Anglers who fly-fish for tarpon and billfish hook fish that take hundreds of metres of line in one run. On an ordinary fly reel the handles spin backward as the line goes out, and they break fingers. We need a left-hand-wind anti-reverse fly reel: the handles stand still while a fish runs, and the angler can change the drag during the fight. It lives in salt spray, sand and sun, gets a fresh-water rinse, and is stored dry.

It is costly tackle, made in small numbers. We are a small machine shop with CNC lathes, mills, presses, a tumbler and a polishing bench. Within reach are foundries, moulders, laser and wire cutters, spring makers, heat treaters, platers, anodisers and the usual bearing and fastener houses.

| Need | Target or limit |
|---|---|
| Volume | 300 a year |
| Cost to make | 450 euros at most |
| Size, foot included | 140 mm across, 95 mm along the axis |
| Bare mass | 550 g at most |
| Winding space, 4 mm of rim left free | 180 cm³ or more |
| Line gained per handle turn, at 50 mm line radius | 250 mm or more |
| Drag at 50 mm, wet or dry | from 5 N or less to 30 N or more, in 2 to 6 turns |
| Hand force winding against 30 N | 45 N at most |
| Handle's backward play | 15° at most |
| Gap between spool rim and frame | 0.5 mm at most (backing is 0.5 mm thick); no rubbing with 100 N on a handle |
| Strength | 90 N line pull; 100 N on a handle, either way round |
| Rod seat | regular fly seat: saddle radius 9 mm, foot 58 to 64 mm long and 13 to 14 mm wide, tips about 1 mm thick |

# The design

**What the fish and the hand do to it**

At 50 mm line radius, 30 N of drag is 1.5 N m. That is the least the brake must hold with its friction at its lowest. The hand can do more harm: 100 N on a handle is several newton metres, and it may come while a fish is running. The line leaves the spool on the side away from the rod, so the 90 N pull acts about 50 + 60.4 + 3.3 = 114 mm from the saddle and puts 10.2 N m into the foot.

I drive the spool one to one. At 50 mm line radius it then gains 2π × 50 = 314 mm per turn. Gearing of 2:1 would gain more, but it doubles the hand force. With a crank radius of 38.5 mm, direct drive needs 1.5/0.0385 = 39 N; geared, it would need 78 N. The knobs sweep a radius of 46.2 mm, inside the frame's 60.35 mm.

**Room for line**

The spool is 114.3 mm across in front, 112.6 mm behind and 25.8 mm wide inside, on a 25 mm arbor. Filled to 4 mm below the smaller rim, it holds π(52.3² − 12.5²) × 25.8 = 209 cm³, or 208 after the corner blends. A 50 mm arbor would gain line faster on a half-empty spool, but holds only 171 cm³ here, and a bigger frame spends mass. The small arbor still takes 22 mm ball bearings with a wall of about 1.5 mm.

**A brake that stays inside its bearings**

Oiled cork has a friction coefficient of perhaps 0.15 to 0.25. A small disc in the hub, at 18 mm mean radius, would need 1.5/(0.15 × 0.018) = 556 N. The spool's 6900 bearing should see no more than a quarter of its static rating in thrust, about 318 N. A stack of discs would lower the force, but it costs more pieces and keeps the heat in the hub. I use one cork ring, 78 mm outside, 66 mm inside and 1 mm thick, rubbing on the spool's back. At 36 mm mean radius 300 N is enough, and the heat goes into the aluminium spool.

The spring lies inside the arbor, between the two bearings, which keeps the reel short. It has 2.8 mm wire, 16.6 mm outside diameter and two active coils, for 102 N/mm. The drag nut moves 3.2 mm on an M9 × 0.75 thread, which is 4.3 turns. Spool and ratchet plate should give about 0.35 mm, an estimate to be tested. With 0.1 mm preload the full force is (3.3 − 0.35) × 102 = 301 N.

If the spring pushed against the fixed spindle, its thrust would rub whenever the crank turned. Instead a bronze sleeve carries everything: the nut pushes a keyed washer, front bearing, spring, rear bearing, spool, cork and plate, and the plate rests on the sleeve's own flange. The force closes within the sleeve. The washer cannot turn, so the spinning spool cannot disturb the setting. A ball plunger in the knob clicks into twelve dimples in the washer. Two more, in the plate, click on the spool's back while it slips.

The thread is left-hand, so easing the drag turns the sleeve toward the pawls, which hold it. A 50 mm scalloped knob sits under the crank, inside the front ring.

**Stopping the handles**

A roller clutch has no play, but it needs a hardened steel journal kept free of salt. The brief allows 15°, so I use a ratchet that can be rinsed and greased. Thirty-six teeth give 10° steps. The worst load is a hand forcing the crank back (100 N × 38.5 mm = 3.85 N m) while the drag slips at its most, about 2.6 N m. At 40 mm radius, 6.45 N m is 161 N, and one pawl may take it all. The teeth's steep faces lean 9°, so load draws the pawl in. Pawls, plate and crank arm are flat pieces of half-hard 301 sheet. For 300 reels laser cutting should cost less than milling.

**Keeping line out of the gap**

A frame bolted up from plates and pillars has joints that shift, and a casting needs pattern work and the same finish-turning. I cut a one-piece frame from 6061-T6 bar, with all bores in one chucking. Two windows take weight out and leave bridges 19.2 and 12 mm wide; their R6 corners suit a milling cutter. The closed back keeps sand out. A ledge inside stiffens it where it hangs on the foot's bridge.

The gap is 0.3 mm round the rear rim and 0.5 mm round the front one, which moves more. I estimate that 100 N on a knob closes the front gap by 0.45 mm. The same push bends the 7.95 mm spindle with 6.0 N m at its root, which is hollow there for the back cap's M4 thread. That makes 6030/46.2 = 131 MPa; annealed 316 yields at about 205. The sharp corner drawn there needs a radius, and its fatigue must be worked out before release.

**The other pieces**

The spool is turned from 6061-T6 with both bearing seats in one chucking, and its flanges thin from 2 to 1.3 mm. The foot is milled from the same alloy, and the drag knob is turned from it and then milled; frame, foot, spool and drag knob are anodised. The line's 10.2 N m tips the frame over the edge of the foot's base. The far M2.5 screw, 16.7 mm from that edge, takes nearly all of it: about 600 N, or 177 MPa. The parts list must still ask for class A4-70, which yields at 450 MPa. Spindle, back cap, crank nut, drag nut, spring seats and knob pins are turned from 316. Sleeve, keyed washer and pawl posts are phosphor bronze, which runs well on greased stainless. The knobs are rosewood, turned along the grain. The springs are coiled from stainless wire, and the cork is cut from sheet. Bearings, plungers, shim, clip and screws are bought.

**Putting it together**

Spindle, its screws and the back cap go on the frame first. The plate is glued to the sleeve and the cork to the plate, the click plungers are pressed in, and the sleeve held on the spindle by shim and clip. Pawls, springs and posts follow, the posts screwed from outside. Then come the spool with its rear bearing, seat, spring, seat, front bearing, keyed washer and drag knob. The crank with its knobs, the domed nut and its lock screw go on next, and the foot last.

**Check against the brief**

- Size: met, 126.8 mm across with the foot and about 85 mm along the axis.
- Mass: met, just under 485 g bare by adding up the pieces.
- Winding space: met, 208 cm³.
- Line per turn: met, 314 mm.
- Lowest drag: 10 N of preload gives at most 0.25 × 10 × 36/50 = 1.8 N. The click plungers add to that, so it is to be tested, wet and dry.
- Highest drag: to be tested wet, dry and hot, as it has almost nothing to spare. New cork bears mostly on its inner part, at about 34.3 mm, so the lowest friction gives 0.15 × 301 × 34.3/50 = 31 N. A weak spring or worn cork at that friction falls short of 30 N. Shims under the spring must make up what either loses, at assembly and again as the cork wears; with a weak spring they raise the lowest drag, which must then be measured too, and a spring that takes it past 5 N must be replaced. At 0.2 it reaches 41 N.
- Turns: met, 4.3.
- Hand force: 39 N of the 45 N before friction. What journal and pawls add must be worked out, and the crank lengthened if it passes 6 N.
- Backward play: met, 10° plus a little pawl clearance.
- Gap: met behind at 0.3 mm. In front it is nominally 0.5 mm, so about half of the reels will measure a little over and miss. A tighter gap would rub on this frame, so before release the frame must be made stiff enough for a smaller front bore that keeps every reel within 0.5 mm. The model below doesn't have this change yet: it still has the less stiff frame and the larger front bore. Freedom from rubbing has 0.05 mm in hand and is to be tested.
- Strength: calculated for spindle and foot screws only. Pawls, posts, crank and frame must still be calculated; the whole reel is to be tested.
- Rod seat: met, with a foot of 59.5 × 13.7 mm, saddle radius 9 mm and 1 mm tips.
- Cost: not costed; quotes for all pieces must be added up first. The single cork ring, laser-cut flat pieces, bought bearings and absence of casting tools serve it.
- Volume: every process suits 300 a year without special tooling.
- Salt, sand and sun: not shown; the whole reel needs salt-spray, sand and sunlight tests.

The weak spots come from my own trades and stay open. The rear bearing runs at 301 of its 318 N of thrust, with its share of the line's radial pull on top. A spring 6% too stiff goes past that, so such springs must be turned away and the combined load worked out. The arbor has room for only two active spring coils, where three would be easier to make alike. The crank's square is small: 100 N on a knob presses its edges with about 290 MPa, and the clamped nut must share that; the tightening torque for it is still to be set. Full drag, a hard push on a knob, all play and 0.25 mm of cork wear together leave an estimated 0.1 mm behind the spool, from which tolerances must still be taken. Nothing is sealed yet: the parts list has plain 6900 bearings and must ask for sealed ones. The rest depends on grease and rinsing.

design.py (build123d, millimetres) builds the pieces and their assembly, and ends with product, the parts list, where each made piece names the folder of its shop programs. Its other words: bodies: what moves as one, the first standing still; joins: how the copies of a body hold; joints: a tree, each at 0 in the pose drawn; holds_by: the pair that keeps a setting, or hand, or load; stops: copies that meet at the end of a range; followers: pushed along until they touch; springs: their two ends; order: each copy with the way it comes from, and how far; show: about six seconds of the product at work; stands: false if it is held, hung or bolted down; mounted: what a wall, door or bench holds; yearly: how many are made in a year; spec: the ratings, loads, sizes and flows of such a product; tolerances: datums, sizes and fits that matter, by piece.

FILE: design.py
"""Anti-reverse big-game fly reel, left-hand wind, with a cork drag set under the crank.

Round pieces are built about z, the reel's axis, which runs from the rear ring's back face toward the crank.
"""
from math import radians, sqrt, tan

from build123d import *


# Screws and threads
PITCH = {2: 0.4, 2.5: 0.45, 4: 0.7, 5: 0.8, 7: 0.75, 9: 0.75}  # M7 and M9 are fine threads
LEFT_HAND = (7, 9)  # as on left-hand reels: the pawls hold the sleeve while the drag is eased
SMALL_M, SMALL_CLEAR, SUNK_HEAD_D = 2.5, 2.7, 5.6
RELIEF_W = 1.5  # thread reliefs
RUN_PLAY, SLIP_PLAY = 0.05, 0.02

# Frame
FRAME_D, FRAME_W, EDGE, RIM_EDGE = 120.7, 46.4, 0.4, 0.2
REAR_RING, FRONT_RING, WINDOW_R = 7.5, 12.5, 6
REAR_BORE, FRONT_BORE = 113.2, 115.3  # 0.5 round the front flange, of which 100 N on a knob take up 0.45
FOOT_BRIDGE, FAR_BRIDGE = 19.2, 12
STEP_D, STEP_H = 114.6, 0.6
CROWN = 3.5  # the back rises to the cap as a shallow cone
FLOOR, FRONT_BORE_Z = 1.6, 32.6  # inside of the back, and start of the front bore
LEDGE_R, LEDGE_Z, LEDGE_ANGLE, LEDGE_END_R = 42.5, 5.3, 55, 8  # stiffens the back where it hangs on the foot's bridge
TRACK_W, TRACK_Z = 5.6, 0.8  # room for the tails of the click plungers
FRAME_R, WINDOW_W = FRAME_D / 2, FRAME_W - REAR_RING - FRONT_RING
WINDOW_Z = REAR_RING + WINDOW_W / 2

# Foot: saddle, tips and taper suit an AFFTA regular reel seat; it is a little shorter and wider than that standard's foot
FOOT_L, FOOT_W, FOOT_CORNER = 59.5, 13.7, 4.5
SADDLE_R, SADDLE_DEPTH, FOOT_T = 9, 2.8, 3.3
TIP_T, TAPER, RAMP = 1, 7.5, 35  # underside of the blades
FOOT_SCREW_PITCH, FOOT_CBORE_D, FOOT_CBORE_DEPTH = 14.2, 6, 2.4  # the heads lie 0.3 under the saddle
FOOT_SCREWS = [(side * FOOT_SCREW_PITCH / 2, 0) for side in (-1, 1)]
FOOT_BASE = FOOT_T + FRAME_R - sqrt(FRAME_R**2 - (FOOT_BRIDGE / 2) ** 2)

# Back cap
CAP_D, CAP_RIM, CAP_CONE, CAP_TIP_R = 19, 1.7, 2.8, 5
CAP_M, CAP_STEM, CAP_RELIEF_D, CAP_TAP = 4, 5.5, 3, 6.5

# Spindle, screwed on from behind, under the cap
PILOT_D, PILOT_Z, FLANGE_D, FLANGE_Z, FLANGE_T = 6, -3.3, 20, -0.6, 2.2
RECESS_D, SPINDLE_PCD, SPINDLE_SCREWS, SPINDLE_SCREW_Z = 21, 13, 4, -3.4
COLLAR_D, COLLAR_Z = 10, 2.05  # keeps the sleeve's flange off the tips of the screws
JOURNAL_D, JOURNAL_STEP = 8, 31
STEM_D, STEM_BORE, SPINDLE_END = 3, 3.5, 53.2  # the stem only carries shim and clip, and runs clear of the sleeve
SHIM_D, SHIM_T, END_PLAY = 6, 0.5, 0.2  # DIN 988 shim
CLIP_D, CLIP_T, CLIP_GROOVE_D, CLIP_GROOVE_W, CLIP_Z = 6, 0.6, 2.3, 0.65, 51.8  # DIN 6799 clip and its groove
FLANGE_TOP, PILOT_R = FLANGE_Z + FLANGE_T, (PILOT_D - SLIP_PLAY) / 2
JOURNAL_R, STEM_R = (JOURNAL_D - RUN_PLAY) / 2, (STEM_D - RUN_PLAY) / 2

# Spool
SPOOL_D, SPOOL_REAR_D, ARBOR_D, ARBOR_R = 114.3, 112.6, 25, 4
SPOOL_Z, SPOOL_INSIDE = 5.8, 25.8
SPOOL_T, DRAG_FACE_D, SPOOL_FLAT_D, SPOOL_TAPER = 2, 80, 40, 0.7  # the flanges thin toward their rims
DRAG_FACE_RAMP = 2  # round the drag face the back falls away, to clear posts and ledge at full drag
BEARING_ID, BEARING_OD, BEARING_W, INNER_RING_D, OUTER_RING_ID = 10, 22, 6, 13.8, 14.2  # 6900 bearings
LIP_D, LIP_T, SPOOL_SEAT, SPOOL_BORE = 19, 1, 21.99, 22.05  # the rear bearing is pressed in, the front one slides
SPOOL_END = SPOOL_Z + 2 * SPOOL_T + SPOOL_INSIDE
REAR_BEARING_Z = SPOOL_Z + LIP_T
SEAT_Z = REAR_BEARING_Z + BEARING_W

# Crank
ARM_Z, ARM_T, CRANK_R = 45.8, 1.9, 38.5
HUB_D, BOSS_D = 15, 13.5
ARM_W, ARM_SWEEP, ARM_BLEND = 9.5, 62, 4  # the face of the S, whose halves leave the hub at ARM_SWEEP
DRIVE_AF, DRIVE_D, DRIVE_L = 6.5, 8.1, 1.75  # a plain square, a little shorter than the arm is thick
NUT_AF, NUT_D, NUT_COLLAR, NUT_HEX, NUT_BEVEL, DOME_D, DOME_H = 12.7, 14, 0.4, 2.3, 20, 11.6, 4.3
NUT_M, NUT_TAP, NUT_HOLE, NUT_POCKET, NUT_RELIEF_D, NUT_RELIEF_W = 7, 4.15, 5.3, 5.9, 6, 1.1
LOCK_M, LOCK_HEAD_D, LOCK_R = 2, 4, 8.7  # ISO 1580 head; it goes in within 16 degrees of a flat of the nut
LOCK_ANGLES = (-39, 111)  # the second hole is half a flat out of step, so one of them suits any tight nut
KNOB_D, KNOB_L, KNOB_CHAMFER, KNOB_GAP = 15.4, 29.2, 0.5, 0.25
KNOB_BORE, KNOB_CBORE, PIN_D, PIN_HEAD_D, PIN_HEAD_H = 8, 10.5, 7.5, 10, 2.5
PIN_M, PIN_CLEAR, PIN_TAP, PIN_SLOT_W, PIN_SLOT_DEPTH = 5, 5.3, 8, 1.6, 1.2
ARM_TOP, PIN_L = ARM_Z + ARM_T, KNOB_GAP + KNOB_L
DOME_R, NUT_H = (DOME_D**2 / 4 + DOME_H**2) / (2 * DOME_H), NUT_COLLAR + NUT_HEX + DOME_H
LOCK_HOLES = [Vector(LOCK_R, 0).rotate(Axis.Z, angle) for angle in LOCK_ANGLES]

# Drag: nut, keyed washer and the front bearing's inner ring squeeze a spring that lies between the bearings
CORK_D, CORK_ID, CORK_T = 78, 66, 1  # 300 N give 1.5 to 2.6 N m on oiled cork; it may wear 0.25
DRAG_M, DRAG_TRAVEL, DRAG_SET = 9, 3.2, 1.5  # 4.3 turns go from released to 300 N; the knob stands two turns in
INSERT_D, INSERT_L, INSERT_TIGHT, THRUST_D, THRUST_T = 11.5, 7.4, 0.05, 12.6, 0.85  # the drag nut and its thrust flange
DIAL_D, DIAL_T, DIAL_TOP, DIAL_HUB_D, DISH_D, DISH_DEPTH = 50, 4, 6.8, 22, 41, 1.6
SCALLOPS, SCALLOP_D, SCALLOP_DEPTH, DIAL_HOLES, DIAL_HOLE_D, DIAL_PCD = 18, 7, 1.5, 6, 8, 32
KEYWAY_W, KEYWAY_Z = 2.5, 31.6
KEYED_D, KEYED_ID, KEYED_T, TAB_W, TAB_TIP, TAB_RELIEF_D = 21, 10.2, 2.4, 2.3, 3.35, 2
SEAT_D, SEAT_T, NOSE_D, NOSE_L = 18.5, 1, 13.4, 0.4  # the noses of seats and washer bear on the inner rings only
SPRING_D, SPRING_WIRE, SPRING_COILS, SPRING_PRELOAD, SPRING_STOCK = 16.6, 2.8, 2, 0.1, 0.1  # 102 N/mm; both ends are ground square
TAB_ROOT = sqrt(KEYED_ID**2 - TAB_W**2) / 2
THREAD_Z = ARM_Z - INSERT_L - DRAG_TRAVEL
DIAL_Z = ARM_Z - INSERT_L - DRAG_SET
FRONT_BEARING_Z = DIAL_Z - KEYED_T - BEARING_W
SPRING_Z = SEAT_Z + SEAT_T
SPRING_L = FRONT_BEARING_Z - SEAT_T - SPRING_Z

# Ratchet plate
TEETH, TIP_R, ROOT_R, GULLET_R = 36, 41.3, 39.3, 0.85
FACE_LEAN, TOOTH_LAND = 9, 1  # degrees; a loaded face draws the pawl in
PLATE_T, SPOKES, SPOKE_W, PLATE_HUB_D, PLATE_RIM_ID, SPOKE_BLEND = 1.9, 6, 6, 34, 61, 4
SQUARE_AF, SQUARE_D, SQUARE_PLAY = 11, 14, 0.15  # the plate's seat on the sleeve
PLATE_TOP = SPOOL_Z - CORK_T
PLATE_Z = PLATE_TOP - PLATE_T

SLEEVE_D, SLEEVE_Z, SLEEVE_END = BEARING_ID - SLIP_PLAY, COLLAR_Z + RUN_PLAY, CLIP_Z - END_PLAY - SHIM_T
SLEEVE_BORE_Z, DRAG_RELIEF_D = 30, 7.9
FLAT_R, CORNER_R, NUT_RELIEF_Z = (DRIVE_AF - RUN_PLAY) / 2, DRIVE_D / 2 - RUN_PLAY, ARM_Z + DRIVE_L

# Press-in ball plungers, GN 614 size 3: two click on the spool, one is the drag knob's detent
PLUNGER_D, PLUNGER_L, PLUNGER_COLLAR_D, PLUNGER_COLLAR_T, BALL_D, BALL_STROKE = 3, 4, 3.6, 0.6, 2.4, 0.6
PLUNGER_TIGHT = 0.06  # the bodies are moulded oversize for a reamed hole
CLICKS, CLICK_R, DETENTS, DETENT_R, DIMPLE_BALL = 36, 28, 12, 8.3, 5 / 32 * IN
CLICK_DEPTH, DETENT_DEPTH = PLUNGER_COLLAR_T + BALL_STROKE - CORK_T, PLUNGER_COLLAR_T + BALL_STROKE - THRUST_T

# Pawls
PIVOT, PAWL_NOSE, PAWL_ANGLES = Vector(45, -14), Vector(40.4, -0.3), (102, 282)
PAWL_T, PAWL_BORE, PAWL_BOSS_R, PAWL_TIP_R = 3.04, 5.2, 4.6, 1  # the tip is wider than the gullet, so it bears on the face
PAWL_BACK_R, PAWL_BELLY_R, PAWL_LIFT = 12, 9, 10
POST_D, POST_L, POST_AF, POST_HEAD_H, POST_SCREW_Z = 5, 3.3, 5 / 16 * IN, 0.6, -0.9
WIRE_D, EYE_R, COIL_PITCH, LEG, LEG_OVERHANG = 0.7, 3, 0.85, 7.5, 2.5
LEG_SLANT, WRAP, WIRE_PRELOAD = 30, 905, 25  # degrees; the pawl's tip presses with 0.8 N
GULLET = Vector(ROOT_R + GULLET_R, 0)

TILT, CRANK_ANGLE = 33.6, 72


def polar(radius, angle):
    return Vector(radius, 0).rotate(Axis.Z, angle)


def meet(a, ra, b, rb):
    """The point ra from a and rb from b, on the left of the way from a to b."""
    span, way = (b - a).length, (b - a).normalized()
    along = (ra**2 - rb**2 + span**2) / (2 * span)
    return a + way * along + way.rotate(Axis.Z, 90) * sqrt(ra**2 - along**2)


def toward(a, b, distance):
    return a + (b - a).normalized() * distance


def run_out(start, way, radius):
    """Where a line from start leaves the circle about the reel's axis."""
    return start + way * (sqrt(radius**2 - start.cross(way).length ** 2) - start.dot(way))


def core(m):
    """Tap drill of a thread."""
    return {7: 6.3, 9: 8.3}.get(m, round(m - PITCH[m], 2))


def drill_depth(m, tapped):
    return tapped + 2 * PITCH[m]


# The pawl's claw and its spring, seen from the crank
PAWL_TIP = PAWL_NOSE - PIVOT
PAWL_BACK = meet(Vector(), PAWL_BACK_R - PAWL_BOSS_R, PAWL_TIP, PAWL_BACK_R - PAWL_TIP_R)
PAWL_BELLY = meet(Vector(), PAWL_BELLY_R + PAWL_BOSS_R, PAWL_TIP, PAWL_BELLY_R + PAWL_TIP_R)
LEG_WAY, TAIL_WAY = polar(1, LEG_SLANT + 90), polar(1, LEG_SLANT + 90 - WRAP)
LEG_ROOT = PIVOT + PAWL_BACK + polar(PAWL_BACK_R + WIRE_D / 2, LEG_SLANT) + LEG_WAY * LEG
LEG_END = LEG_ROOT - LEG_WAY * (LEG + LEG_OVERHANG)
EYE = LEG_ROOT + polar(EYE_R, LEG_SLANT)
TAIL_ROOT, TAIL_SIDE = EYE - polar(EYE_R, LEG_SLANT - WRAP), polar(WIRE_D / 2, LEG_SLANT - WRAP)
TAIL_END = run_out(TAIL_ROOT - TAIL_SIDE, TAIL_WAY, REAR_BORE / 2) + TAIL_SIDE
COIL_RISE = Vector(0, 0, COIL_PITCH * WRAP / 360)
POST_HOLES = [point.rotate(Axis.Z, angle) for point in (PIVOT, EYE) for angle in PAWL_ANGLES]
SPINDLE_HOLES = [place.position for place in PolarLocations(SPINDLE_PCD / 2, SPINDLE_SCREWS)]


def make_frame():
    with BuildPart() as frame:
        with BuildSketch(Plane.XZ) as section:
            Polygon((PILOT_D / 2, -CROWN), (CAP_D / 2, -CROWN), (STEP_D / 2, -STEP_H), (STEP_D / 2, 0), (FRAME_R, 0),
                    (FRAME_R, FRAME_W), (FRONT_BORE / 2, FRAME_W), (FRONT_BORE / 2, FRONT_BORE_Z),
                    (REAR_BORE / 2, FRONT_BORE_Z), (REAR_BORE / 2, LEDGE_Z), (LEDGE_R, LEDGE_Z), (LEDGE_R, FLOOR),
                    (RECESS_D / 2, FLOOR), (RECESS_D / 2, FLANGE_Z), (PILOT_D / 2, FLANGE_Z), align=None)
            chamfer(section.vertices().group_by(Axis.X)[-1], EDGE)
            chamfer(section.vertices().group_by(Axis.Y)[-1].sort_by(Axis.X)[0], RIM_EDGE)
            with Locations((CLICK_R, FLOOR)):
                Rectangle(TRACK_W, 2 * (FLOOR - TRACK_Z), mode=Mode.SUBTRACT)
        revolve(axis=Axis.Z)
        # The ledge stays only beside the foot's bridge
        with BuildSketch(Plane.XY.offset(FLOOR)):
            with BuildLine(mode=Mode.PRIVATE) as arc:
                CenterArc((0, 0), REAR_BORE / 2 - LEDGE_END_R, LEDGE_ANGLE, 360 - 2 * LEDGE_ANGLE)
            SlotArc(arc.edge(), 2 * LEDGE_END_R)
        extrude(amount=LEDGE_Z - FLOOR, mode=Mode.SUBTRACT)
        # Two windows leave the foot's bridge at +x and a narrower one opposite
        for bridge, reach in ((FOOT_BRIDGE, FRAME_D), (FAR_BRIDGE, -FRAME_D)):
            with BuildSketch(Plane.YZ):
                with Locations((0, WINDOW_Z)), GridLocations(bridge + FRAME_R, 0, 2, 1):
                    RectangleRounded(FRAME_R, WINDOW_W, WINDOW_R)
                with Locations((0, WINDOW_Z)), GridLocations(FRAME_D, 0, 2, 1):
                    Rectangle(FRAME_R, WINDOW_W)
            extrude(amount=reach, mode=Mode.SUBTRACT)
        with Locations(Plane.YZ.offset(FRAME_R)), Locations((0, WINDOW_Z)), Locations(*FOOT_SCREWS):
            Hole(SMALL_M / 2, FOOT_BRIDGE / 2)
        # The screws of spindle and posts are sunk into the back from outside
        for points, head_z in ((SPINDLE_HOLES, SPINDLE_SCREW_Z), (POST_HOLES, POST_SCREW_Z)):
            with Locations(*points), Locations(Pos(0, 0, head_z - STEP_H) * Rot(180, 0, 0)):
                CounterSinkHole(SMALL_CLEAR / 2, SUNK_HEAD_D / 2 + STEP_H, counter_sink_angle=90)
    return frame.part


def make_foot():
    """Length along x; the origin is the bottom of the saddle."""
    rod = Axis((0, 0, SADDLE_R), (1, 0, 0))
    ramp_run = (FOOT_BASE + SADDLE_DEPTH) / tan(radians(RAMP))
    with BuildPart() as foot:
        # Tapered blades, round underneath to enter the hoods
        with BuildSketch(Plane.XZ):
            Polygon((-FOOT_L / 2, SADDLE_R), (-FOOT_L / 2, -TIP_T), (0, -TIP_T - FOOT_L / 2 * tan(radians(TAPER))),
                    (FOOT_L / 2, -TIP_T), (FOOT_L / 2, SADDLE_R), align=None)
        revolve(axis=rod)
        # Pedestal
        with BuildSketch(Plane.XZ):
            Polygon((-FOOT_BRIDGE / 2, -FOOT_BASE), (FOOT_BRIDGE / 2, -FOOT_BASE),
                    (FOOT_BRIDGE / 2 + ramp_run, SADDLE_DEPTH), (-FOOT_BRIDGE / 2 - ramp_run, SADDLE_DEPTH), align=None)
        extrude(amount=FOOT_W, both=True)
        with BuildSketch(Plane.XY.offset(SADDLE_DEPTH)):
            RectangleRounded(FOOT_L, FOOT_W, FOOT_CORNER)
        extrude(amount=-SADDLE_DEPTH - FOOT_BASE, mode=Mode.INTERSECT)
        with Locations(rod.position):
            Cylinder(SADDLE_R, 2 * FOOT_L, rotation=(0, 90, 0), mode=Mode.SUBTRACT)
        with Locations((0, 0, -FOOT_T - FRAME_R)):
            Cylinder(FRAME_R, 2 * FOOT_W, rotation=(90, 0, 0), mode=Mode.SUBTRACT)
        with Locations(*FOOT_SCREWS):
            CounterBoreHole(SMALL_CLEAR / 2, FOOT_CBORE_D / 2, FOOT_CBORE_DEPTH)
    return foot.part


def make_back_cap():
    with BuildPart() as cap:
        with BuildSketch(Plane.XZ) as section:
            Polygon((-CAP_D / 2, -CAP_RIM), (0, -CAP_RIM - CAP_CONE), (CAP_D / 2, -CAP_RIM), (CAP_D / 2, 0),
                    (CAP_RELIEF_D / 2, 0), (CAP_RELIEF_D / 2, RELIEF_W), (CAP_M / 2, RELIEF_W),
                    (CAP_M / 2, CAP_STEM - EDGE), (CAP_M / 2 - EDGE, CAP_STEM), (-CAP_D / 2, CAP_STEM), align=None)
            fillet(section.vertices().sort_by(Axis.Y)[0], CAP_TIP_R)
            split(bisect_by=Plane.YZ)
        revolve(axis=Axis.Z)
    return cap.part


def make_spindle():
    with BuildPart() as spindle:
        with BuildSketch(Plane.XZ):
            Polygon((0, PILOT_Z), (PILOT_R - RIM_EDGE, PILOT_Z), (PILOT_R, PILOT_Z + RIM_EDGE), (PILOT_R, FLANGE_Z),
                    (FLANGE_D / 2, FLANGE_Z), (FLANGE_D / 2, FLANGE_TOP), (COLLAR_D / 2, FLANGE_TOP),
                    (COLLAR_D / 2, COLLAR_Z), (JOURNAL_R, COLLAR_Z), (JOURNAL_R, JOURNAL_STEP - JOURNAL_R + STEM_R),
                    (STEM_R, JOURNAL_STEP), (STEM_R, SPINDLE_END), (0, SPINDLE_END), align=None)
            with Locations((CLIP_GROOVE_D / 2, CLIP_Z + CLIP_T)):
                Rectangle(STEM_R, CLIP_GROOVE_W, align=(Align.MIN, Align.MAX), mode=Mode.SUBTRACT)
        revolve(axis=Axis.Z)
        with Locations(Pos(0, 0, PILOT_Z) * Rot(180, 0, 0)):
            CounterBoreHole(core(CAP_M) / 2, CAP_M / 2, CAP_TAP, drill_depth(CAP_M, CAP_TAP))
        with Locations(*SPINDLE_HOLES):
            Hole(SMALL_M / 2)
    return spindle.part


def tooth_points():
    """One tooth, anticlockwise: the gullet's two ends, the top of the steep face, and the end of the land."""
    face_foot = GULLET + polar(GULLET_R, 90 + FACE_LEAN)
    face_top = run_out(face_foot, polar(1, FACE_LEAN), TIP_R)
    land_end = face_top.rotate(Axis.Z, TOOTH_LAND)
    before = land_end.rotate(Axis.Z, -360 / TEETH)
    slope_end = meet(before, sqrt((GULLET - before).length ** 2 - GULLET_R**2), GULLET, GULLET_R)
    return slope_end, face_foot, face_top, land_end


def make_ratchet_plate():
    slope_end, face_foot, face_top, land_end = tooth_points()
    with BuildPart() as plate:
        # Teeth: the steep faces meet the pawls when line runs out
        with BuildSketch():
            with BuildLine():
                for turn in range(0, 360, 360 // TEETH):
                    a, b, c, d = (point.rotate(Axis.Z, turn) for point in (slope_end, face_foot, face_top, land_end))
                    RadiusArc(a, b, GULLET_R)
                    Polyline(b, c, d, slope_end.rotate(Axis.Z, turn + 360 / TEETH))
            make_face()
        extrude(amount=PLATE_T)
        with BuildSketch() as windows:
            Circle(PLATE_RIM_ID / 2)
            Circle(PLATE_HUB_D / 2, mode=Mode.SUBTRACT)
            with PolarLocations(PLATE_RIM_ID / 2, SPOKES):
                Rectangle(PLATE_RIM_ID, SPOKE_W, mode=Mode.SUBTRACT)
            fillet(windows.vertices(), SPOKE_BLEND)
        extrude(amount=PLATE_T, mode=Mode.SUBTRACT)
        with BuildSketch():
            Circle((SQUARE_D + SQUARE_PLAY) / 2)
            Rectangle(SQUARE_AF + SQUARE_PLAY, SQUARE_AF + SQUARE_PLAY, mode=Mode.INTERSECT)
        extrude(amount=PLATE_T, mode=Mode.SUBTRACT)
        with PolarLocations(CLICK_R, 2):
            Hole(PLUNGER_D / 2)
    return plate.part

def make_ratchet_sleeve():
    bore_cone = (JOURNAL_D - STEM_BORE) / 2 / tan(radians(59))
    with BuildPart() as sleeve:
        with BuildSketch(Plane.XZ):
            Polygon((JOURNAL_D / 2 + EDGE, SLEEVE_Z), (FLANGE_D / 2, SLEEVE_Z), (FLANGE_D / 2, PLATE_Z), (SQUARE_D / 2, PLATE_Z),
                    (SQUARE_D / 2, PLATE_TOP), (SLEEVE_D / 2, PLATE_TOP), (SLEEVE_D / 2, THREAD_Z - RIM_EDGE),
                    (SLEEVE_D / 2 - RIM_EDGE, THREAD_Z), (DRAG_RELIEF_D / 2, THREAD_Z),
                    (DRAG_RELIEF_D / 2, THREAD_Z + RELIEF_W), (DRAG_M / 2, THREAD_Z + RELIEF_W),
                    (DRAG_M / 2, ARM_Z - RIM_EDGE), (DRAG_M / 2 - RIM_EDGE, ARM_Z), (CORNER_R, ARM_Z), (CORNER_R, NUT_RELIEF_Z),
                    (NUT_RELIEF_D / 2, NUT_RELIEF_Z), (NUT_RELIEF_D / 2, NUT_RELIEF_Z + NUT_RELIEF_W),
                    (NUT_M / 2, NUT_RELIEF_Z + NUT_RELIEF_W), (NUT_M / 2, SLEEVE_END - EDGE), (NUT_M / 2 - EDGE, SLEEVE_END),
                    (STEM_BORE / 2, SLEEVE_END), (STEM_BORE / 2, SLEEVE_BORE_Z + bore_cone), (JOURNAL_D / 2, SLEEVE_BORE_Z),
                    (JOURNAL_D / 2, SLEEVE_Z + EDGE), align=None)
        revolve(axis=Axis.Z)
        # Squares for the ratchet plate and the crank; a keyway runs on from two of the crank's flats
        for z, flat in ((PLATE_Z, SQUARE_AF / 2), (ARM_Z, FLAT_R)):
            with BuildSketch(Plane.XY.offset(z)):
                Circle(FLANGE_D / 2)
                Rectangle(2 * flat, 2 * flat, mode=Mode.SUBTRACT)
            extrude(amount=SLEEVE_END, mode=Mode.SUBTRACT)
        for side in (1, -1):
            with BuildSketch(Plane.XZ.offset(side * FLAT_R)):
                with Locations((0, (KEYWAY_Z + SLEEVE_END) / 2)):
                    SlotOverall(SLEEVE_END - KEYWAY_Z, KEYWAY_W, rotation=90)
            extrude(amount=side * SLEEVE_D, mode=Mode.SUBTRACT)
    return sleeve.part


def tube(outside, inside, length):
    with BuildPart() as part:
        with BuildSketch():
            Circle(outside / 2)
            Circle(inside / 2, mode=Mode.SUBTRACT)
        extrude(amount=length)
    return part.part


def make_cork_disc():
    return tube(CORK_D, CORK_ID, CORK_T)


def make_pawl():
    """A claw round its pivot: two arcs join boss and tip."""
    back = [toward(PAWL_BACK, point, PAWL_BACK_R) for point in (Vector(), PAWL_TIP)]
    belly = [toward(PAWL_BELLY, point, PAWL_BELLY_R) for point in (PAWL_TIP, Vector())]
    with BuildPart() as pawl:
        with BuildSketch():
            with BuildLine():
                RadiusArc(*back, -PAWL_BACK_R)
                ThreePointArc(back[1], toward(PAWL_TIP, Vector(), -PAWL_TIP_R), belly[0])
                RadiusArc(*belly, PAWL_BELLY_R)
                ThreePointArc(belly[1], toward(Vector(), PAWL_TIP, -PAWL_BOSS_R), back[0])
            make_face()
            Circle(PAWL_BORE / 2, mode=Mode.SUBTRACT)
        extrude(amount=PAWL_T)
    return pawl.part


def make_pawl_post():
    """Carries a pawl or a spring; a key holds its head while its screw is tightened."""
    with BuildPart() as post:
        with BuildSketch(Plane.XY.offset(POST_L)):
            RegularPolygon(POST_AF / 2, 6, major_radius=False)
        extrude(amount=POST_HEAD_H)
        Cylinder(POST_D / 2, POST_L, align=(Align.CENTER, Align.CENTER, Align.MIN))
        Hole(SMALL_M / 2)
    return post.part


def make_pawl_spring():
    """Coiled round its post, which also stops the pawl in a knock: the leg lies on the pawl's back, the tail on the wall."""
    with BuildPart() as spring:
        with BuildLine():
            Line(LEG_END - EYE, LEG_ROOT - EYE)
            add(Rot(0, 0, LEG_SLANT + 180) * Edge.make_helix(COIL_PITCH, COIL_RISE.Z, EYE_R, lefthand=True))
            Line(TAIL_ROOT - EYE + COIL_RISE, TAIL_END - EYE + COIL_RISE)
        with BuildSketch(Plane(LEG_END - EYE, z_dir=LEG_WAY)):
            Circle(WIRE_D / 2)
        sweep()
    return spring.part


def make_plunger_body():
    """The origin lies under the collar; a lip keeps the ball in."""
    bore, tail, lip = BALL_D / 2 + SLIP_PLAY, PLUNGER_COLLAR_T - PLUNGER_L, sqrt(BALL_STROKE * (BALL_D - BALL_STROKE))
    r = (PLUNGER_D + PLUNGER_TIGHT) / 2
    with BuildPart() as body:
        with BuildSketch(Plane.XZ):
            Polygon((0, tail), (r, tail), (r, 0), (PLUNGER_COLLAR_D / 2, 0),
                    (PLUNGER_COLLAR_D / 2, PLUNGER_COLLAR_T), (lip + SLIP_PLAY, PLUNGER_COLLAR_T), (bore, PLUNGER_COLLAR_T / 2),
                    (bore, tail + EDGE), (0, tail + EDGE), align=None)
        revolve(axis=Axis.Z)
    return body.part


def make_plunger_ball():
    with BuildPart() as ball:
        with Locations((0, 0, PLUNGER_COLLAR_T + BALL_STROKE - BALL_D / 2)):
            Sphere(BALL_D / 2)
    return ball.part


def make_thrust_shim():
    return tube(SHIM_D, STEM_D, SHIM_T)


def make_retaining_clip():
    with BuildPart() as clip:
        add(tube(CLIP_D, CLIP_GROOVE_D, CLIP_T))
        Box(CLIP_D, 0.85 * CLIP_GROOVE_D, 2 * CLIP_T, align=(Align.MIN, Align.CENTER, Align.CENTER), mode=Mode.SUBTRACT)
    return clip.part


def make_spool():
    rear, front = SPOOL_Z + SPOOL_T, SPOOL_END - SPOOL_T
    with BuildPart() as spool:
        with BuildSketch(Plane.XZ) as section:
            Polygon((LIP_D / 2, SPOOL_Z), (DRAG_FACE_D / 2, SPOOL_Z),
                    (DRAG_FACE_D / 2 + DRAG_FACE_RAMP, SPOOL_Z + SPOOL_TAPER), (SPOOL_REAR_D / 2, SPOOL_Z + SPOOL_TAPER),
                    (SPOOL_REAR_D / 2, rear), (ARBOR_D / 2, rear), (ARBOR_D / 2, front), (SPOOL_D / 2, front),
                    (SPOOL_D / 2, SPOOL_END - SPOOL_TAPER), (SPOOL_FLAT_D / 2, SPOOL_END), (SPOOL_BORE / 2 + EDGE, SPOOL_END),
                    (SPOOL_BORE / 2, SPOOL_END - EDGE), (SPOOL_BORE / 2, SPRING_Z), (SPOOL_SEAT / 2, SEAT_Z),
                    (SPOOL_SEAT / 2, REAR_BEARING_Z), (LIP_D / 2, REAR_BEARING_Z), align=None)
            fillet(section.vertices().filter_by_position(Axis.X, ARBOR_D / 2 - EDGE, ARBOR_D / 2 + EDGE), ARBOR_R)
            chamfer(section.vertices().filter_by_position(Axis.X, SPOOL_REAR_D / 2 - 1, FRAME_R), RIM_EDGE)
        revolve(axis=Axis.Z)
        # Dimples for the click
        with Locations((0, 0, SPOOL_Z + CLICK_DEPTH - DIMPLE_BALL / 2)), PolarLocations(CLICK_R, CLICKS):
            Sphere(DIMPLE_BALL / 2, rotation=(90, 0, 0), mode=Mode.SUBTRACT)
    return spool.part


def make_bearing_inner():
    return tube(INNER_RING_D, BEARING_ID, BEARING_W)


def make_bearing_outer():
    with BuildPart() as ring:
        add(tube(BEARING_OD, OUTER_RING_ID, BEARING_W))
        chamfer(ring.edges().group_by(SortBy.LENGTH)[-1], 0.3)
    return ring.part


def make_spring_seat():
    with BuildPart() as seat:
        with BuildSketch(Plane.XZ):
            Polygon((KEYED_ID / 2, 0), (NOSE_D / 2, 0), (NOSE_D / 2, NOSE_L), (SEAT_D / 2, NOSE_L),
                    (SEAT_D / 2, SEAT_T), (KEYED_ID / 2, SEAT_T), align=None)
        revolve(axis=Axis.Z)
    return seat.part


def make_drag_spring():
    """The origin lies at one end as coiled, before it is ground."""
    return Pos(0, 0, SPRING_STOCK) * tube(SPRING_D, SPRING_D - 2 * SPRING_WIRE, SPRING_L)


def make_keyed_washer():
    """The drag nut bears on its flat face; the dimples, further out, meet only the detent's ball."""
    with BuildPart() as washer:
        with BuildSketch(Plane.XZ):
            Polygon((KEYED_ID / 2, 0), (NOSE_D / 2, 0), (NOSE_D / 2, NOSE_L), (KEYED_D / 2, NOSE_L),
                    (KEYED_D / 2, KEYED_T), (KEYED_ID / 2, KEYED_T), align=None)
        revolve(axis=Axis.Z)
        with BuildSketch(), PolarLocations(TAB_TIP, 2, 90):
            Rectangle(KEYED_ID / 4, TAB_W, align=(Align.MIN, Align.CENTER))
        extrude(amount=KEYED_T)
        with GridLocations(TAB_W + TAB_RELIEF_D, 2 * TAB_ROOT, 2, 2):
            Hole(TAB_RELIEF_D / 2)
        with Locations((0, 0, KEYED_T - DETENT_DEPTH + DIMPLE_BALL / 2)), PolarLocations(DETENT_R, DETENTS):
            Sphere(DIMPLE_BALL / 2, rotation=(90, 0, 0), mode=Mode.SUBTRACT)
    return washer.part


def make_drag_nut():
    """Pressed into the drag knob; it carries the thread and the spring's thrust."""
    r = (INSERT_D + INSERT_TIGHT) / 2
    with BuildPart() as nut:
        with BuildSketch(Plane.XZ):
            Polygon((DRAG_M / 2, 0), (THRUST_D / 2, 0), (THRUST_D / 2, THRUST_T), (r, THRUST_T), (r, INSERT_L - EDGE),
                    (r - RIM_EDGE, INSERT_L), (DRAG_M / 2, INSERT_L), align=None)
        revolve(axis=Axis.Z)
    return nut.part


def make_drag_knob():
    """Dished, so that its rim stands high over the spool; the origin is the drag nut's."""
    with BuildPart() as knob:
        with BuildSketch(Plane.XZ) as section:
            Polygon((INSERT_D / 2, THRUST_T), (DIAL_HUB_D / 2, THRUST_T), (DIAL_HUB_D / 2, DIAL_TOP - DIAL_T),
                    (DIAL_D / 2, DIAL_TOP - DIAL_T), (DIAL_D / 2, DIAL_TOP), (DISH_D / 2, DIAL_TOP),
                    (DISH_D / 2, DIAL_TOP - DISH_DEPTH), (INSERT_D / 2, DIAL_TOP - DISH_DEPTH), align=None)
            chamfer(section.vertices().group_by(Axis.X)[-1], EDGE)
        revolve(axis=Axis.Z)
        with PolarLocations(DIAL_D / 2 + SCALLOP_D / 2 - SCALLOP_DEPTH, SCALLOPS):
            Hole(SCALLOP_D / 2)
        with PolarLocations(DIAL_PCD / 2, DIAL_HOLES, 180 / DIAL_HOLES):
            Hole(DIAL_HOLE_D / 2)
        with Locations((DETENT_R, 0)):
            Hole(PLUNGER_D / 2)
    return knob.part


def make_crank_arm():
    with BuildPart() as arm:
        with BuildSketch() as outline:
            for side in (1, -1):
                with BuildLine(mode=Mode.PRIVATE) as half:
                    TangentArc((0, 0), (side * CRANK_R, 0), tangent=polar(side, -ARM_SWEEP))
                SlotArc(half.edge(), ARM_W)
            Circle(HUB_D / 2)
            with PolarLocations(CRANK_R, 2):
                Circle(BOSS_D / 2)
            fillet([corner for corner in outline.vertices() if abs(corner.Y) > 0.01], ARM_BLEND)
        extrude(amount=ARM_T)
        with BuildSketch():
            Circle(DRIVE_D / 2)
            Rectangle(DRIVE_AF, DRIVE_AF, mode=Mode.INTERSECT)
        extrude(amount=ARM_T, mode=Mode.SUBTRACT)
        with PolarLocations(CRANK_R, 2):
            Hole(PIN_CLEAR / 2)
        with Locations(*LOCK_HOLES):
            Hole(LOCK_M / 2)
    return arm.part


def nut_profile():
    """Collar and chamfered rim, from the arm up to the foot of the dome."""
    top, chamfer_h = NUT_COLLAR + NUT_HEX, (NUT_D - NUT_AF) / 2 * tan(radians(NUT_BEVEL))
    return [(DOME_D / 2, 0), (DOME_D / 2, NUT_COLLAR), (NUT_AF / 2, NUT_COLLAR), (NUT_D / 2, NUT_COLLAR + chamfer_h),
            (NUT_D / 2, top - chamfer_h), (NUT_AF / 2, top), (DOME_D / 2, top)]


def make_crank_nut():
    with BuildPart() as nut:
        with BuildSketch(Plane.XZ):
            with BuildLine():
                side = Polyline((0, NUT_H), (0, 0), *nut_profile())
                RadiusArc(side @ 1, side @ 0, -DOME_R)
            make_face()
        revolve(axis=Axis.Z)
        with BuildSketch():
            RegularPolygon(NUT_AF / 2, 6, major_radius=False)
        extrude(amount=NUT_H, mode=Mode.INTERSECT)
        with Locations(Rot(180, 0, 0)):
            CounterBoreHole(core(NUT_M) / 2, NUT_M / 2, NUT_TAP, NUT_HOLE)
            Hole(STEM_BORE / 2, NUT_POCKET)
    return nut.part


def make_knob():
    with BuildPart() as knob:
        Cylinder(KNOB_D / 2, KNOB_L, align=(Align.CENTER, Align.CENTER, Align.MIN))
        chamfer(knob.edges().sort_by(Axis.Z)[-1], KNOB_CHAMFER)
        with Locations((0, 0, KNOB_L)):
            CounterBoreHole(KNOB_BORE / 2, KNOB_CBORE / 2, PIN_HEAD_H + KNOB_GAP)
    return knob.part


def make_knob_pin():
    with BuildPart() as pin:
        with BuildSketch(Plane.XZ):
            Polygon((0, 0), (PIN_D / 2, 0), (PIN_D / 2, PIN_L - PIN_HEAD_H), (PIN_HEAD_D / 2, PIN_L - PIN_HEAD_H),
                    (PIN_HEAD_D / 2, PIN_L - EDGE), (PIN_HEAD_D / 2 - EDGE, PIN_L), (0, PIN_L), align=None)
        revolve(axis=Axis.Z)
        with Locations(Rot(180, 0, 0)):
            CounterBoreHole(core(PIN_M) / 2, PIN_M / 2, PIN_TAP, drill_depth(PIN_M, PIN_TAP))
        with Locations((0, 0, PIN_L)):
            Box(2 * PIN_HEAD_D, PIN_SLOT_W, 2 * PIN_SLOT_DEPTH, mode=Mode.SUBTRACT)
    return pin.part


def screw(m, length, head_d, head_h, rim, drive):
    """A bought screw with a domed head; the shank points to -z."""
    with BuildPart() as part:
        with BuildSketch(Plane.XZ):
            with BuildLine():
                side = Polyline((0, head_h), (0, -length), (0.38 * m, -length), (m / 2, 0.12 * m - length), (m / 2, 0),
                                (head_d / 2, 0), (head_d / 2, rim))
                crown = Line(side @ 0, (head_d / 5, head_h))
                TangentArc(crown @ 1, side @ 1, tangent=(1, 0))
            make_face()
        revolve(axis=Axis.Z)
        with BuildSketch(Plane.XY.offset(head_h)):
            if drive == "cross":
                Rectangle(0.62 * head_d, 0.14 * head_d)
                Rectangle(0.14 * head_d, 0.62 * head_d)
            else:
                Rectangle(2 * head_d, m / 4)
        extrude(amount=-0.55 * head_h, mode=Mode.SUBTRACT)
    return part.part


def make_foot_screw():
    return screw(SMALL_M, 5, 5, 2.1, 0.9, "cross")


def make_knob_screw():
    return screw(PIN_M, 8, 9.5, 3.7, 1.6, "cross")


def make_lock_screw():
    return screw(LOCK_M, 3, LOCK_HEAD_D, 1.3, 0.7, "slot")


def make_sunk_screw(length):
    with BuildPart() as part:
        with BuildSketch(Plane.XZ):
            Polygon((0, 0), (0, -length), (SMALL_M / 2, -length), (SMALL_M / 2, (SMALL_M - SUNK_HEAD_D) / 2), (SUNK_HEAD_D / 2, 0),
                    align=None)
        revolve(axis=Axis.Z)
        with BuildSketch():
            RegularPolygon(0.3 * SMALL_M, 6, major_radius=False)
        extrude(amount=-1.1, mode=Mode.SUBTRACT)
    return part.part


# Places
REEL = Pos(0, 0, FRAME_R) * Rot(TILT, 0, 0) * Plane((0, 0, 0), x_dir=(0, -1, 0), z_dir=(1, 0, 0)).location
CRANK = REEL * Rot(0, 0, CRANK_ANGLE)
FOOT = REEL * Plane.YZ.location * Pos(0, WINDOW_Z, FRAME_R + FOOT_T)
SIDES = [REEL * Rot(0, 0, angle) for angle in PAWL_ANGLES]
KNOB_PLACES = [CRANK * place for place in PolarLocations(CRANK_R, 2)]
FLIP = Rot(180, 0, 0)
PLUNGERS = [*[CRANK * place * Pos(0, 0, PLATE_TOP) for place in PolarLocations(CLICK_R, 2)],
            CRANK * Pos(DETENT_R, 0, DIAL_Z + THRUST_T) * FLIP]


def up(z):
    return Pos(0, 0, z)

if __name__ == "__main__":
    assembly = Compound(children=[
        REEL * make_frame(),  # Frame-1
        FOOT * make_foot(),  # Foot-1
        *[FOOT * Pos(*point, -FOOT_CBORE_DEPTH) * make_foot_screw() for point in FOOT_SCREWS],  # Foot screw
        REEL * up(-CROWN) * make_back_cap(),  # Back cap-1
        REEL * make_spindle(),  # Spindle-1
        *[REEL * Pos(point) * up(SPINDLE_SCREW_Z) * FLIP * make_sunk_screw(5) for point in SPINDLE_HOLES],  # Spindle screw
        *[side * Pos(PIVOT) * up(FLOOR + RUN_PLAY) * make_pawl() for side in SIDES],  # Pawl
        *[side * Pos(EYE) * up(FLOOR + WIRE_D / 2) * make_pawl_spring() for side in SIDES],  # Pawl spring
        *[REEL * Pos(point) * up(FLOOR) * make_pawl_post() for point in POST_HOLES],  # Pawl post
        *[REEL * Pos(point) * up(POST_SCREW_Z) * FLIP * make_sunk_screw(6) for point in POST_HOLES],  # Post screw
        CRANK * make_ratchet_sleeve(),  # Ratchet sleeve-1
        CRANK * up(PLATE_Z) * make_ratchet_plate(),  # Ratchet plate-1
        CRANK * up(PLATE_TOP) * make_cork_disc(),  # Cork disc-1
        *[place * make_plunger_body() for place in PLUNGERS],  # Plunger body
        *[place * make_plunger_ball() for place in PLUNGERS],  # Plunger ball
        REEL * up(SLEEVE_END + END_PLAY) * make_thrust_shim(),  # Thrust shim-1
        REEL * up(CLIP_Z) * make_retaining_clip(),  # Retaining clip-1
        CRANK * make_spool(),  # Spool-1
        *[CRANK * up(z) * make_bearing_inner() for z in (REAR_BEARING_Z, FRONT_BEARING_Z)],  # Bearing inner ring
        *[CRANK * up(z) * make_bearing_outer() for z in (REAR_BEARING_Z, FRONT_BEARING_Z)],  # Bearing outer ring
        *[CRANK * place * make_spring_seat() for place in (up(SEAT_Z), up(FRONT_BEARING_Z) * FLIP)],  # Spring seat
        CRANK * up(SPRING_Z - SPRING_STOCK) * make_drag_spring(),  # Drag spring-1
        CRANK * up(DIAL_Z - KEYED_T) * make_keyed_washer(),  # Keyed washer-1
        CRANK * up(DIAL_Z) * make_drag_nut(),  # Drag nut-1
        CRANK * up(DIAL_Z) * make_drag_knob(),  # Drag knob-1
        CRANK * up(ARM_Z) * make_crank_arm(),  # Crank arm-1
        CRANK * up(ARM_TOP) * Rot(0, 0, LOCK_ANGLES[0] + 30) * make_crank_nut(),  # Crank nut-1
        CRANK * Pos(LOCK_HOLES[0]) * up(ARM_TOP) * Rot(0, 0, 70) * make_lock_screw(),  # Lock screw-1
        *[place * up(ARM_TOP + KNOB_GAP) * make_knob() for place in KNOB_PLACES],  # Knob
        *[place * up(ARM_TOP) * make_knob_pin() for place in KNOB_PLACES],  # Knob pin
        *[place * up(ARM_Z) * FLIP * make_knob_screw() for place in KNOB_PLACES],  # Knob screw
    ])


def at(place, z=0, point=Vector()):
    return list((place * Pos(point) * up(z)).position)


def made(name, material, finish, **more):
    return {name: {"folder": name.lower().replace(" ", "_"), "material": material, "finish": finish, **more}}


def bought(name, size, **more):
    return {name: {"bought": size, "material": "stainless steel 316", "finish": "stainless steel", **more}}


def thread(m, z0, z1, male=False):
    return {"male": male, "d": m, "pitch": PITCH[m], "from": [0, 0, z0], "to": [0, 0, z1]}


def both(*names):
    return [f"{name}-{n}" for name in names for n in (1, 2)]


def four(name):
    return [f"{name}-{n}" for n in (1, 2, 3, 4)]


def put(*copies, way=(1, 0, 0), travel=60):
    return {"put": list(copies), "from": list(way), "travel": travel}


ALUMINIUM, STAINLESS, BRONZE = "aluminium 6061-T6", "stainless steel 316", "phosphor bronze"
HARD_STAINLESS = "stainless spring steel 301"  # sheet in the half-hard temper
PLUNGER = "press-in ball plunger GN 614, 3 x 4, acetal, stainless spring, 2 to 3.5 N"
AXIS, BEHIND, OUTWARD = [1, 0, 0], [-1, 0, 0], list(Plane(FOOT).z_dir)
DRAG_OUT, DRAG_IN = (360 * mm / PITCH[DRAG_M] for mm in (-DRAG_SET, DRAG_TRAVEL - DRAG_SET))

product = {
    "name": "Anti-reverse fly reel",
    "yearly": 300,
    "pieces": {
        **made("Frame", ALUMINIUM, "gold anodised"),
        **made("Foot", ALUMINIUM, "black anodised"),
        **made("Back cap", STAINLESS, "polished stainless steel", threads=[thread(CAP_M, RELIEF_W, CAP_STEM, True)]),
        **made("Spindle", STAINLESS, "stainless steel", threads=[thread(CAP_M, PILOT_Z, PILOT_Z + CAP_TAP)]),
        **made("Pawl", HARD_STAINLESS, "stainless steel"),
        **made("Pawl post", BRONZE, "bronze"),
        **made("Pawl spring", HARD_STAINLESS, "stainless steel", flexible=True),
        **made("Ratchet sleeve", BRONZE, "blackened",
               threads=[thread(DRAG_M, THREAD_Z + RELIEF_W, ARM_Z, True), thread(NUT_M, NUT_RELIEF_Z + NUT_RELIEF_W, SLEEVE_END, True)]),
        **made("Ratchet plate", HARD_STAINLESS, "stainless steel"),
        **made("Cork disc", "cork", "cork"),
        **made("Spool", ALUMINIUM, "black anodised"),
        **made("Spring seat", STAINLESS, "stainless steel"),
        **made("Drag spring", "stainless steel 304", "stainless steel"),
        **made("Keyed washer", BRONZE, "bronze"),
        **made("Drag nut", STAINLESS, "stainless steel", threads=[thread(DRAG_M, 0, INSERT_L)]),
        **made("Drag knob", ALUMINIUM, "gold anodised"),
        **made("Crank arm", HARD_STAINLESS, "polished stainless steel"),
        **made("Crank nut", STAINLESS, "polished stainless steel", threads=[thread(NUT_M, 0, NUT_TAP)]),
        **made("Knob", "rosewood", "rosewood"),
        **made("Knob pin", STAINLESS, "polished stainless steel"),
        **bought("Foot screw", "ISO7045 M2.5x5"),
        **bought("Spindle screw", "ISO10642 M2.5x5"),
        **bought("Post screw", "ISO10642 M2.5x6"),
        **bought("Knob screw", "ISO7045 M5x8"),
        **bought("Lock screw", "slotted pan head screw M2 x 3, ISO 1580, stainless", grams=0.15, threads=[thread(LOCK_M, 0, -3, True)]),
        **bought("Thrust shim", "shim ring 3 x 6 x 0.5, stainless, DIN 988", grams=0.08),
        **bought("Retaining clip", "DIN6799 2.3", material=HARD_STAINLESS),
        **bought("Plunger body", PLUNGER, material="acetal (POM)", finish="blue plastic", grams=0.03),
        **bought("Plunger ball", PLUNGER, material="acetal (POM)", finish="white plastic", grams=0.01),
        **bought("Bearing inner ring", "BEARING 6900", material="stainless steel 420", grams=3),
        **bought("Bearing outer ring", "BEARING 6900", material="stainless steel 420", grams=6.5),
    },
    "bodies": {
        "frame": ["Frame-1"],
        "crank": ["Ratchet sleeve-1", "Ratchet plate-1", "Cork disc-1", "Bearing inner ring-1", "Spring seat-1", "Drag spring-1",
                  "Crank arm-1", "Crank nut-1", "Lock screw-1", *both("Plunger body", "Knob pin", "Knob screw")],
        "spool": ["Spool-1", "Bearing outer ring-1"],
        "drag knob": ["Drag knob-1", "Drag nut-1", "Plunger body-3"],
        "keyed washer": ["Keyed washer-1", "Bearing inner ring-2", "Spring seat-2"],
        "front bearing": ["Bearing outer ring-2"],
        **{f"{name.lower()} {n}": [f"{name}-{n}"] for name in ("Pawl", "Knob") for n in (1, 2)},
        **{f"ball {n}": [f"Plunger ball-{n}"] for n in (1, 2, 3)},
    },
    # Journal, drag thread, thrust face, bearing bore and pawls are greased, and the cork is oiled.
    # Every bought screw and the back cap also take removable thread locker, which is not listed as a join
    "joins": [["Cork disc-1", "Ratchet plate-1", "glue"], ["Ratchet plate-1", "Ratchet sleeve-1", "glue"],
              ["Bearing outer ring-1", "Spool-1", "press"], ["Drag nut-1", "Drag knob-1", "press"],
              *[[body, "Ratchet plate-1", "press"] for body in both("Plunger body")], ["Plunger body-3", "Drag knob-1", "press"],
              ["Retaining clip-1", "Spindle-1", "snap"]],
    "joints": [
        {"name": "wind", "type": "hinge", "on": "frame", "moves": "crank", "at": at(REEL, SLEEVE_Z), "axis": AXIS},
        # The spool and its rear bearing also float along the sleeve, as the cork gives and wears
        {"name": "slip", "type": "hinge", "on": "crank", "moves": "spool", "at": at(REEL, SEAT_Z), "axis": AXIS,
         "holds_by": ["Cork disc-1", "Spool-1"]},
        {"name": "drag", "type": "screw", "on": "crank", "moves": "drag knob", "at": at(REEL, DIAL_Z), "axis": AXIS,
         "pitch": -PITCH[DRAG_M], "range": [DRAG_OUT, DRAG_IN], "holds_by": ["Keyed washer-1", "Drag nut-1"]},
        # Washer and pawls go where their springs hold them; their ranges are room, and end at no stop
        {"name": "washer", "type": "slide", "on": "crank", "moves": "keyed washer", "at": at(REEL, DIAL_Z), "axis": AXIS,
         "range": [DRAG_SET - DRAG_TRAVEL - SPRING_PRELOAD, DRAG_SET + SPRING_PRELOAD]},
        {"name": "front bearing", "type": "hinge", "on": "keyed washer", "moves": "front bearing",
         "at": at(REEL, FRONT_BEARING_Z), "axis": AXIS},
        *[{"name": f"pawl {n}", "type": "hinge", "on": "frame", "moves": f"pawl {n}", "at": at(side, FLOOR, PIVOT),
           "axis": AXIS, "range": [-PAWL_LIFT, 1]} for n, side in enumerate(SIDES, 1)],
        *[{"name": name, "type": "slide", "on": body, "moves": f"ball {n}", "at": at(PLUNGERS[n - 1]), "axis": axis,
           "range": [-BALL_STROKE, 0]}
          for n, name, body, axis in ((1, "click 1", "crank", AXIS), (2, "click 2", "crank", AXIS), (3, "detent", "drag knob", BEHIND))],
        *[{"name": f"knob {n}", "type": "hinge", "on": "crank", "moves": f"knob {n}", "at": at(place, ARM_TOP), "axis": AXIS}
          for n, place in enumerate(KNOB_PLACES, 1)],
    ],
    "stops": [{"joint": "drag", "at": DRAG_OUT, "between": ["Drag nut-1", "Crank arm-1"]},
              {"joint": "drag", "at": DRAG_IN, "between": ["Drag nut-1", "Ratchet sleeve-1"]}],
    "followers": [
        {"joint": "washer", "between": ["Keyed washer-1", "Drag nut-1"], "toward": 1},
        {"joint": "detent", "between": ["Plunger ball-3", "Keyed washer-1"], "toward": 1},
        *[{"joint": f"pawl {n}", "between": [f"Pawl-{n}", "Ratchet plate-1"], "toward": 1} for n in (1, 2)],
        *[{"joint": f"click {n}", "between": [f"Plunger ball-{n}", "Spool-1"], "toward": 1} for n in (1, 2)],
    ],
    "springs": [
        {"copy": "Drag spring-1", "from": ["crank", at(REEL, SPRING_Z)], "to": ["keyed washer", at(REEL, SPRING_Z + SPRING_L)]},
        *[{"copy": f"Pawl spring-{n}", "from": ["frame", at(side, FLOOR + WIRE_D / 2, TAIL_END + COIL_RISE)],
           "to": [f"pawl {n}", at(side, FLOOR + WIRE_D / 2, LEG_END)]} for n, side in enumerate(SIDES, 1)],
    ],
    "order": [
        {"put": ["Frame-1"]}, put("Spindle-1"), put(*four("Spindle screw"), way=BEHIND), put("Back cap-1", way=BEHIND),
        {"group": "drag plate", "steps": [{"put": ["Ratchet sleeve-1"]}, put("Ratchet plate-1"), put("Cork disc-1"),
                                          put(*both("Plunger body", "Plunger ball"))]},
        put("@drag plate"), put("Thrust shim-1"), put("Retaining clip-1", way=-Plane(REEL).x_dir, travel=8),
        put(*both("Pawl")), put(*both("Pawl spring")), put(*four("Pawl post")), put(*four("Post screw"), way=BEHIND),
        {"group": "spool", "steps": [{"put": ["Spool-1"]}, put("Bearing inner ring-1", "Bearing outer ring-1")]},
        put("@spool"), put("Spring seat-1"), put("Drag spring-1"), put("Spring seat-2"),
        put("Bearing inner ring-2", "Bearing outer ring-2"), put("Keyed washer-1"),
        {"group": "dial", "steps": [{"put": ["Drag knob-1"]}, put("Drag nut-1", way=BEHIND),
                                    put("Plunger body-3", "Plunger ball-3", way=BEHIND)]},
        put("@dial"),
        {"group": "handle", "steps": [{"put": ["Crank arm-1"]}, put(*both("Knob")), put(*both("Knob pin")),
                                      put(*both("Knob screw"), way=BEHIND)]},
        put("@handle"), put("Crank nut-1"), put("Lock screw-1"),
        put("Foot-1", way=OUTWARD), put(*both("Foot screw"), way=OUTWARD),
    ],
    "show": [
        {"move": {"wind": 780}, "seconds": 2.5, "steady": True},
        {"move": {"drag": DRAG_IN}, "seconds": 1.5},
        {"move": {"slip": -700, "front bearing": -700}, "seconds": 2, "steady": True},
    ],
    # The press fit alone carries the drag knob's torque
    "tolerances": {"Drag knob": {"features": [{"at": [0, INSERT_D / 2, INSERT_L / 2], "size": "H7"}]},
                   "Drag nut": {"features": [{"at": [0, (INSERT_D + INSERT_TIGHT) / 2, INSERT_L / 2], "size": "h7"}]}},
    "stands": False, "mounted": ["Foot-1"],  # in use the rod's reel seat clamps the foot
    "spec": {"size": [85, None, FRAME_D], "grams": 485,
             "loads": [{"joint": "wind", "newton_metres": 2.6},
                       {"on": "Spool-1", "newtons": 90, "way": [0, 0, -1], "at": [WINDOW_Z, 0, FRAME_R + ARBOR_D / 2]},
                       {"on": "Knob pin-1", "newtons": 100, "way": list(-Plane(CRANK).y_dir), "at": at(KNOB_PLACES[0], ARM_TOP + PIN_L / 2)}]},
}
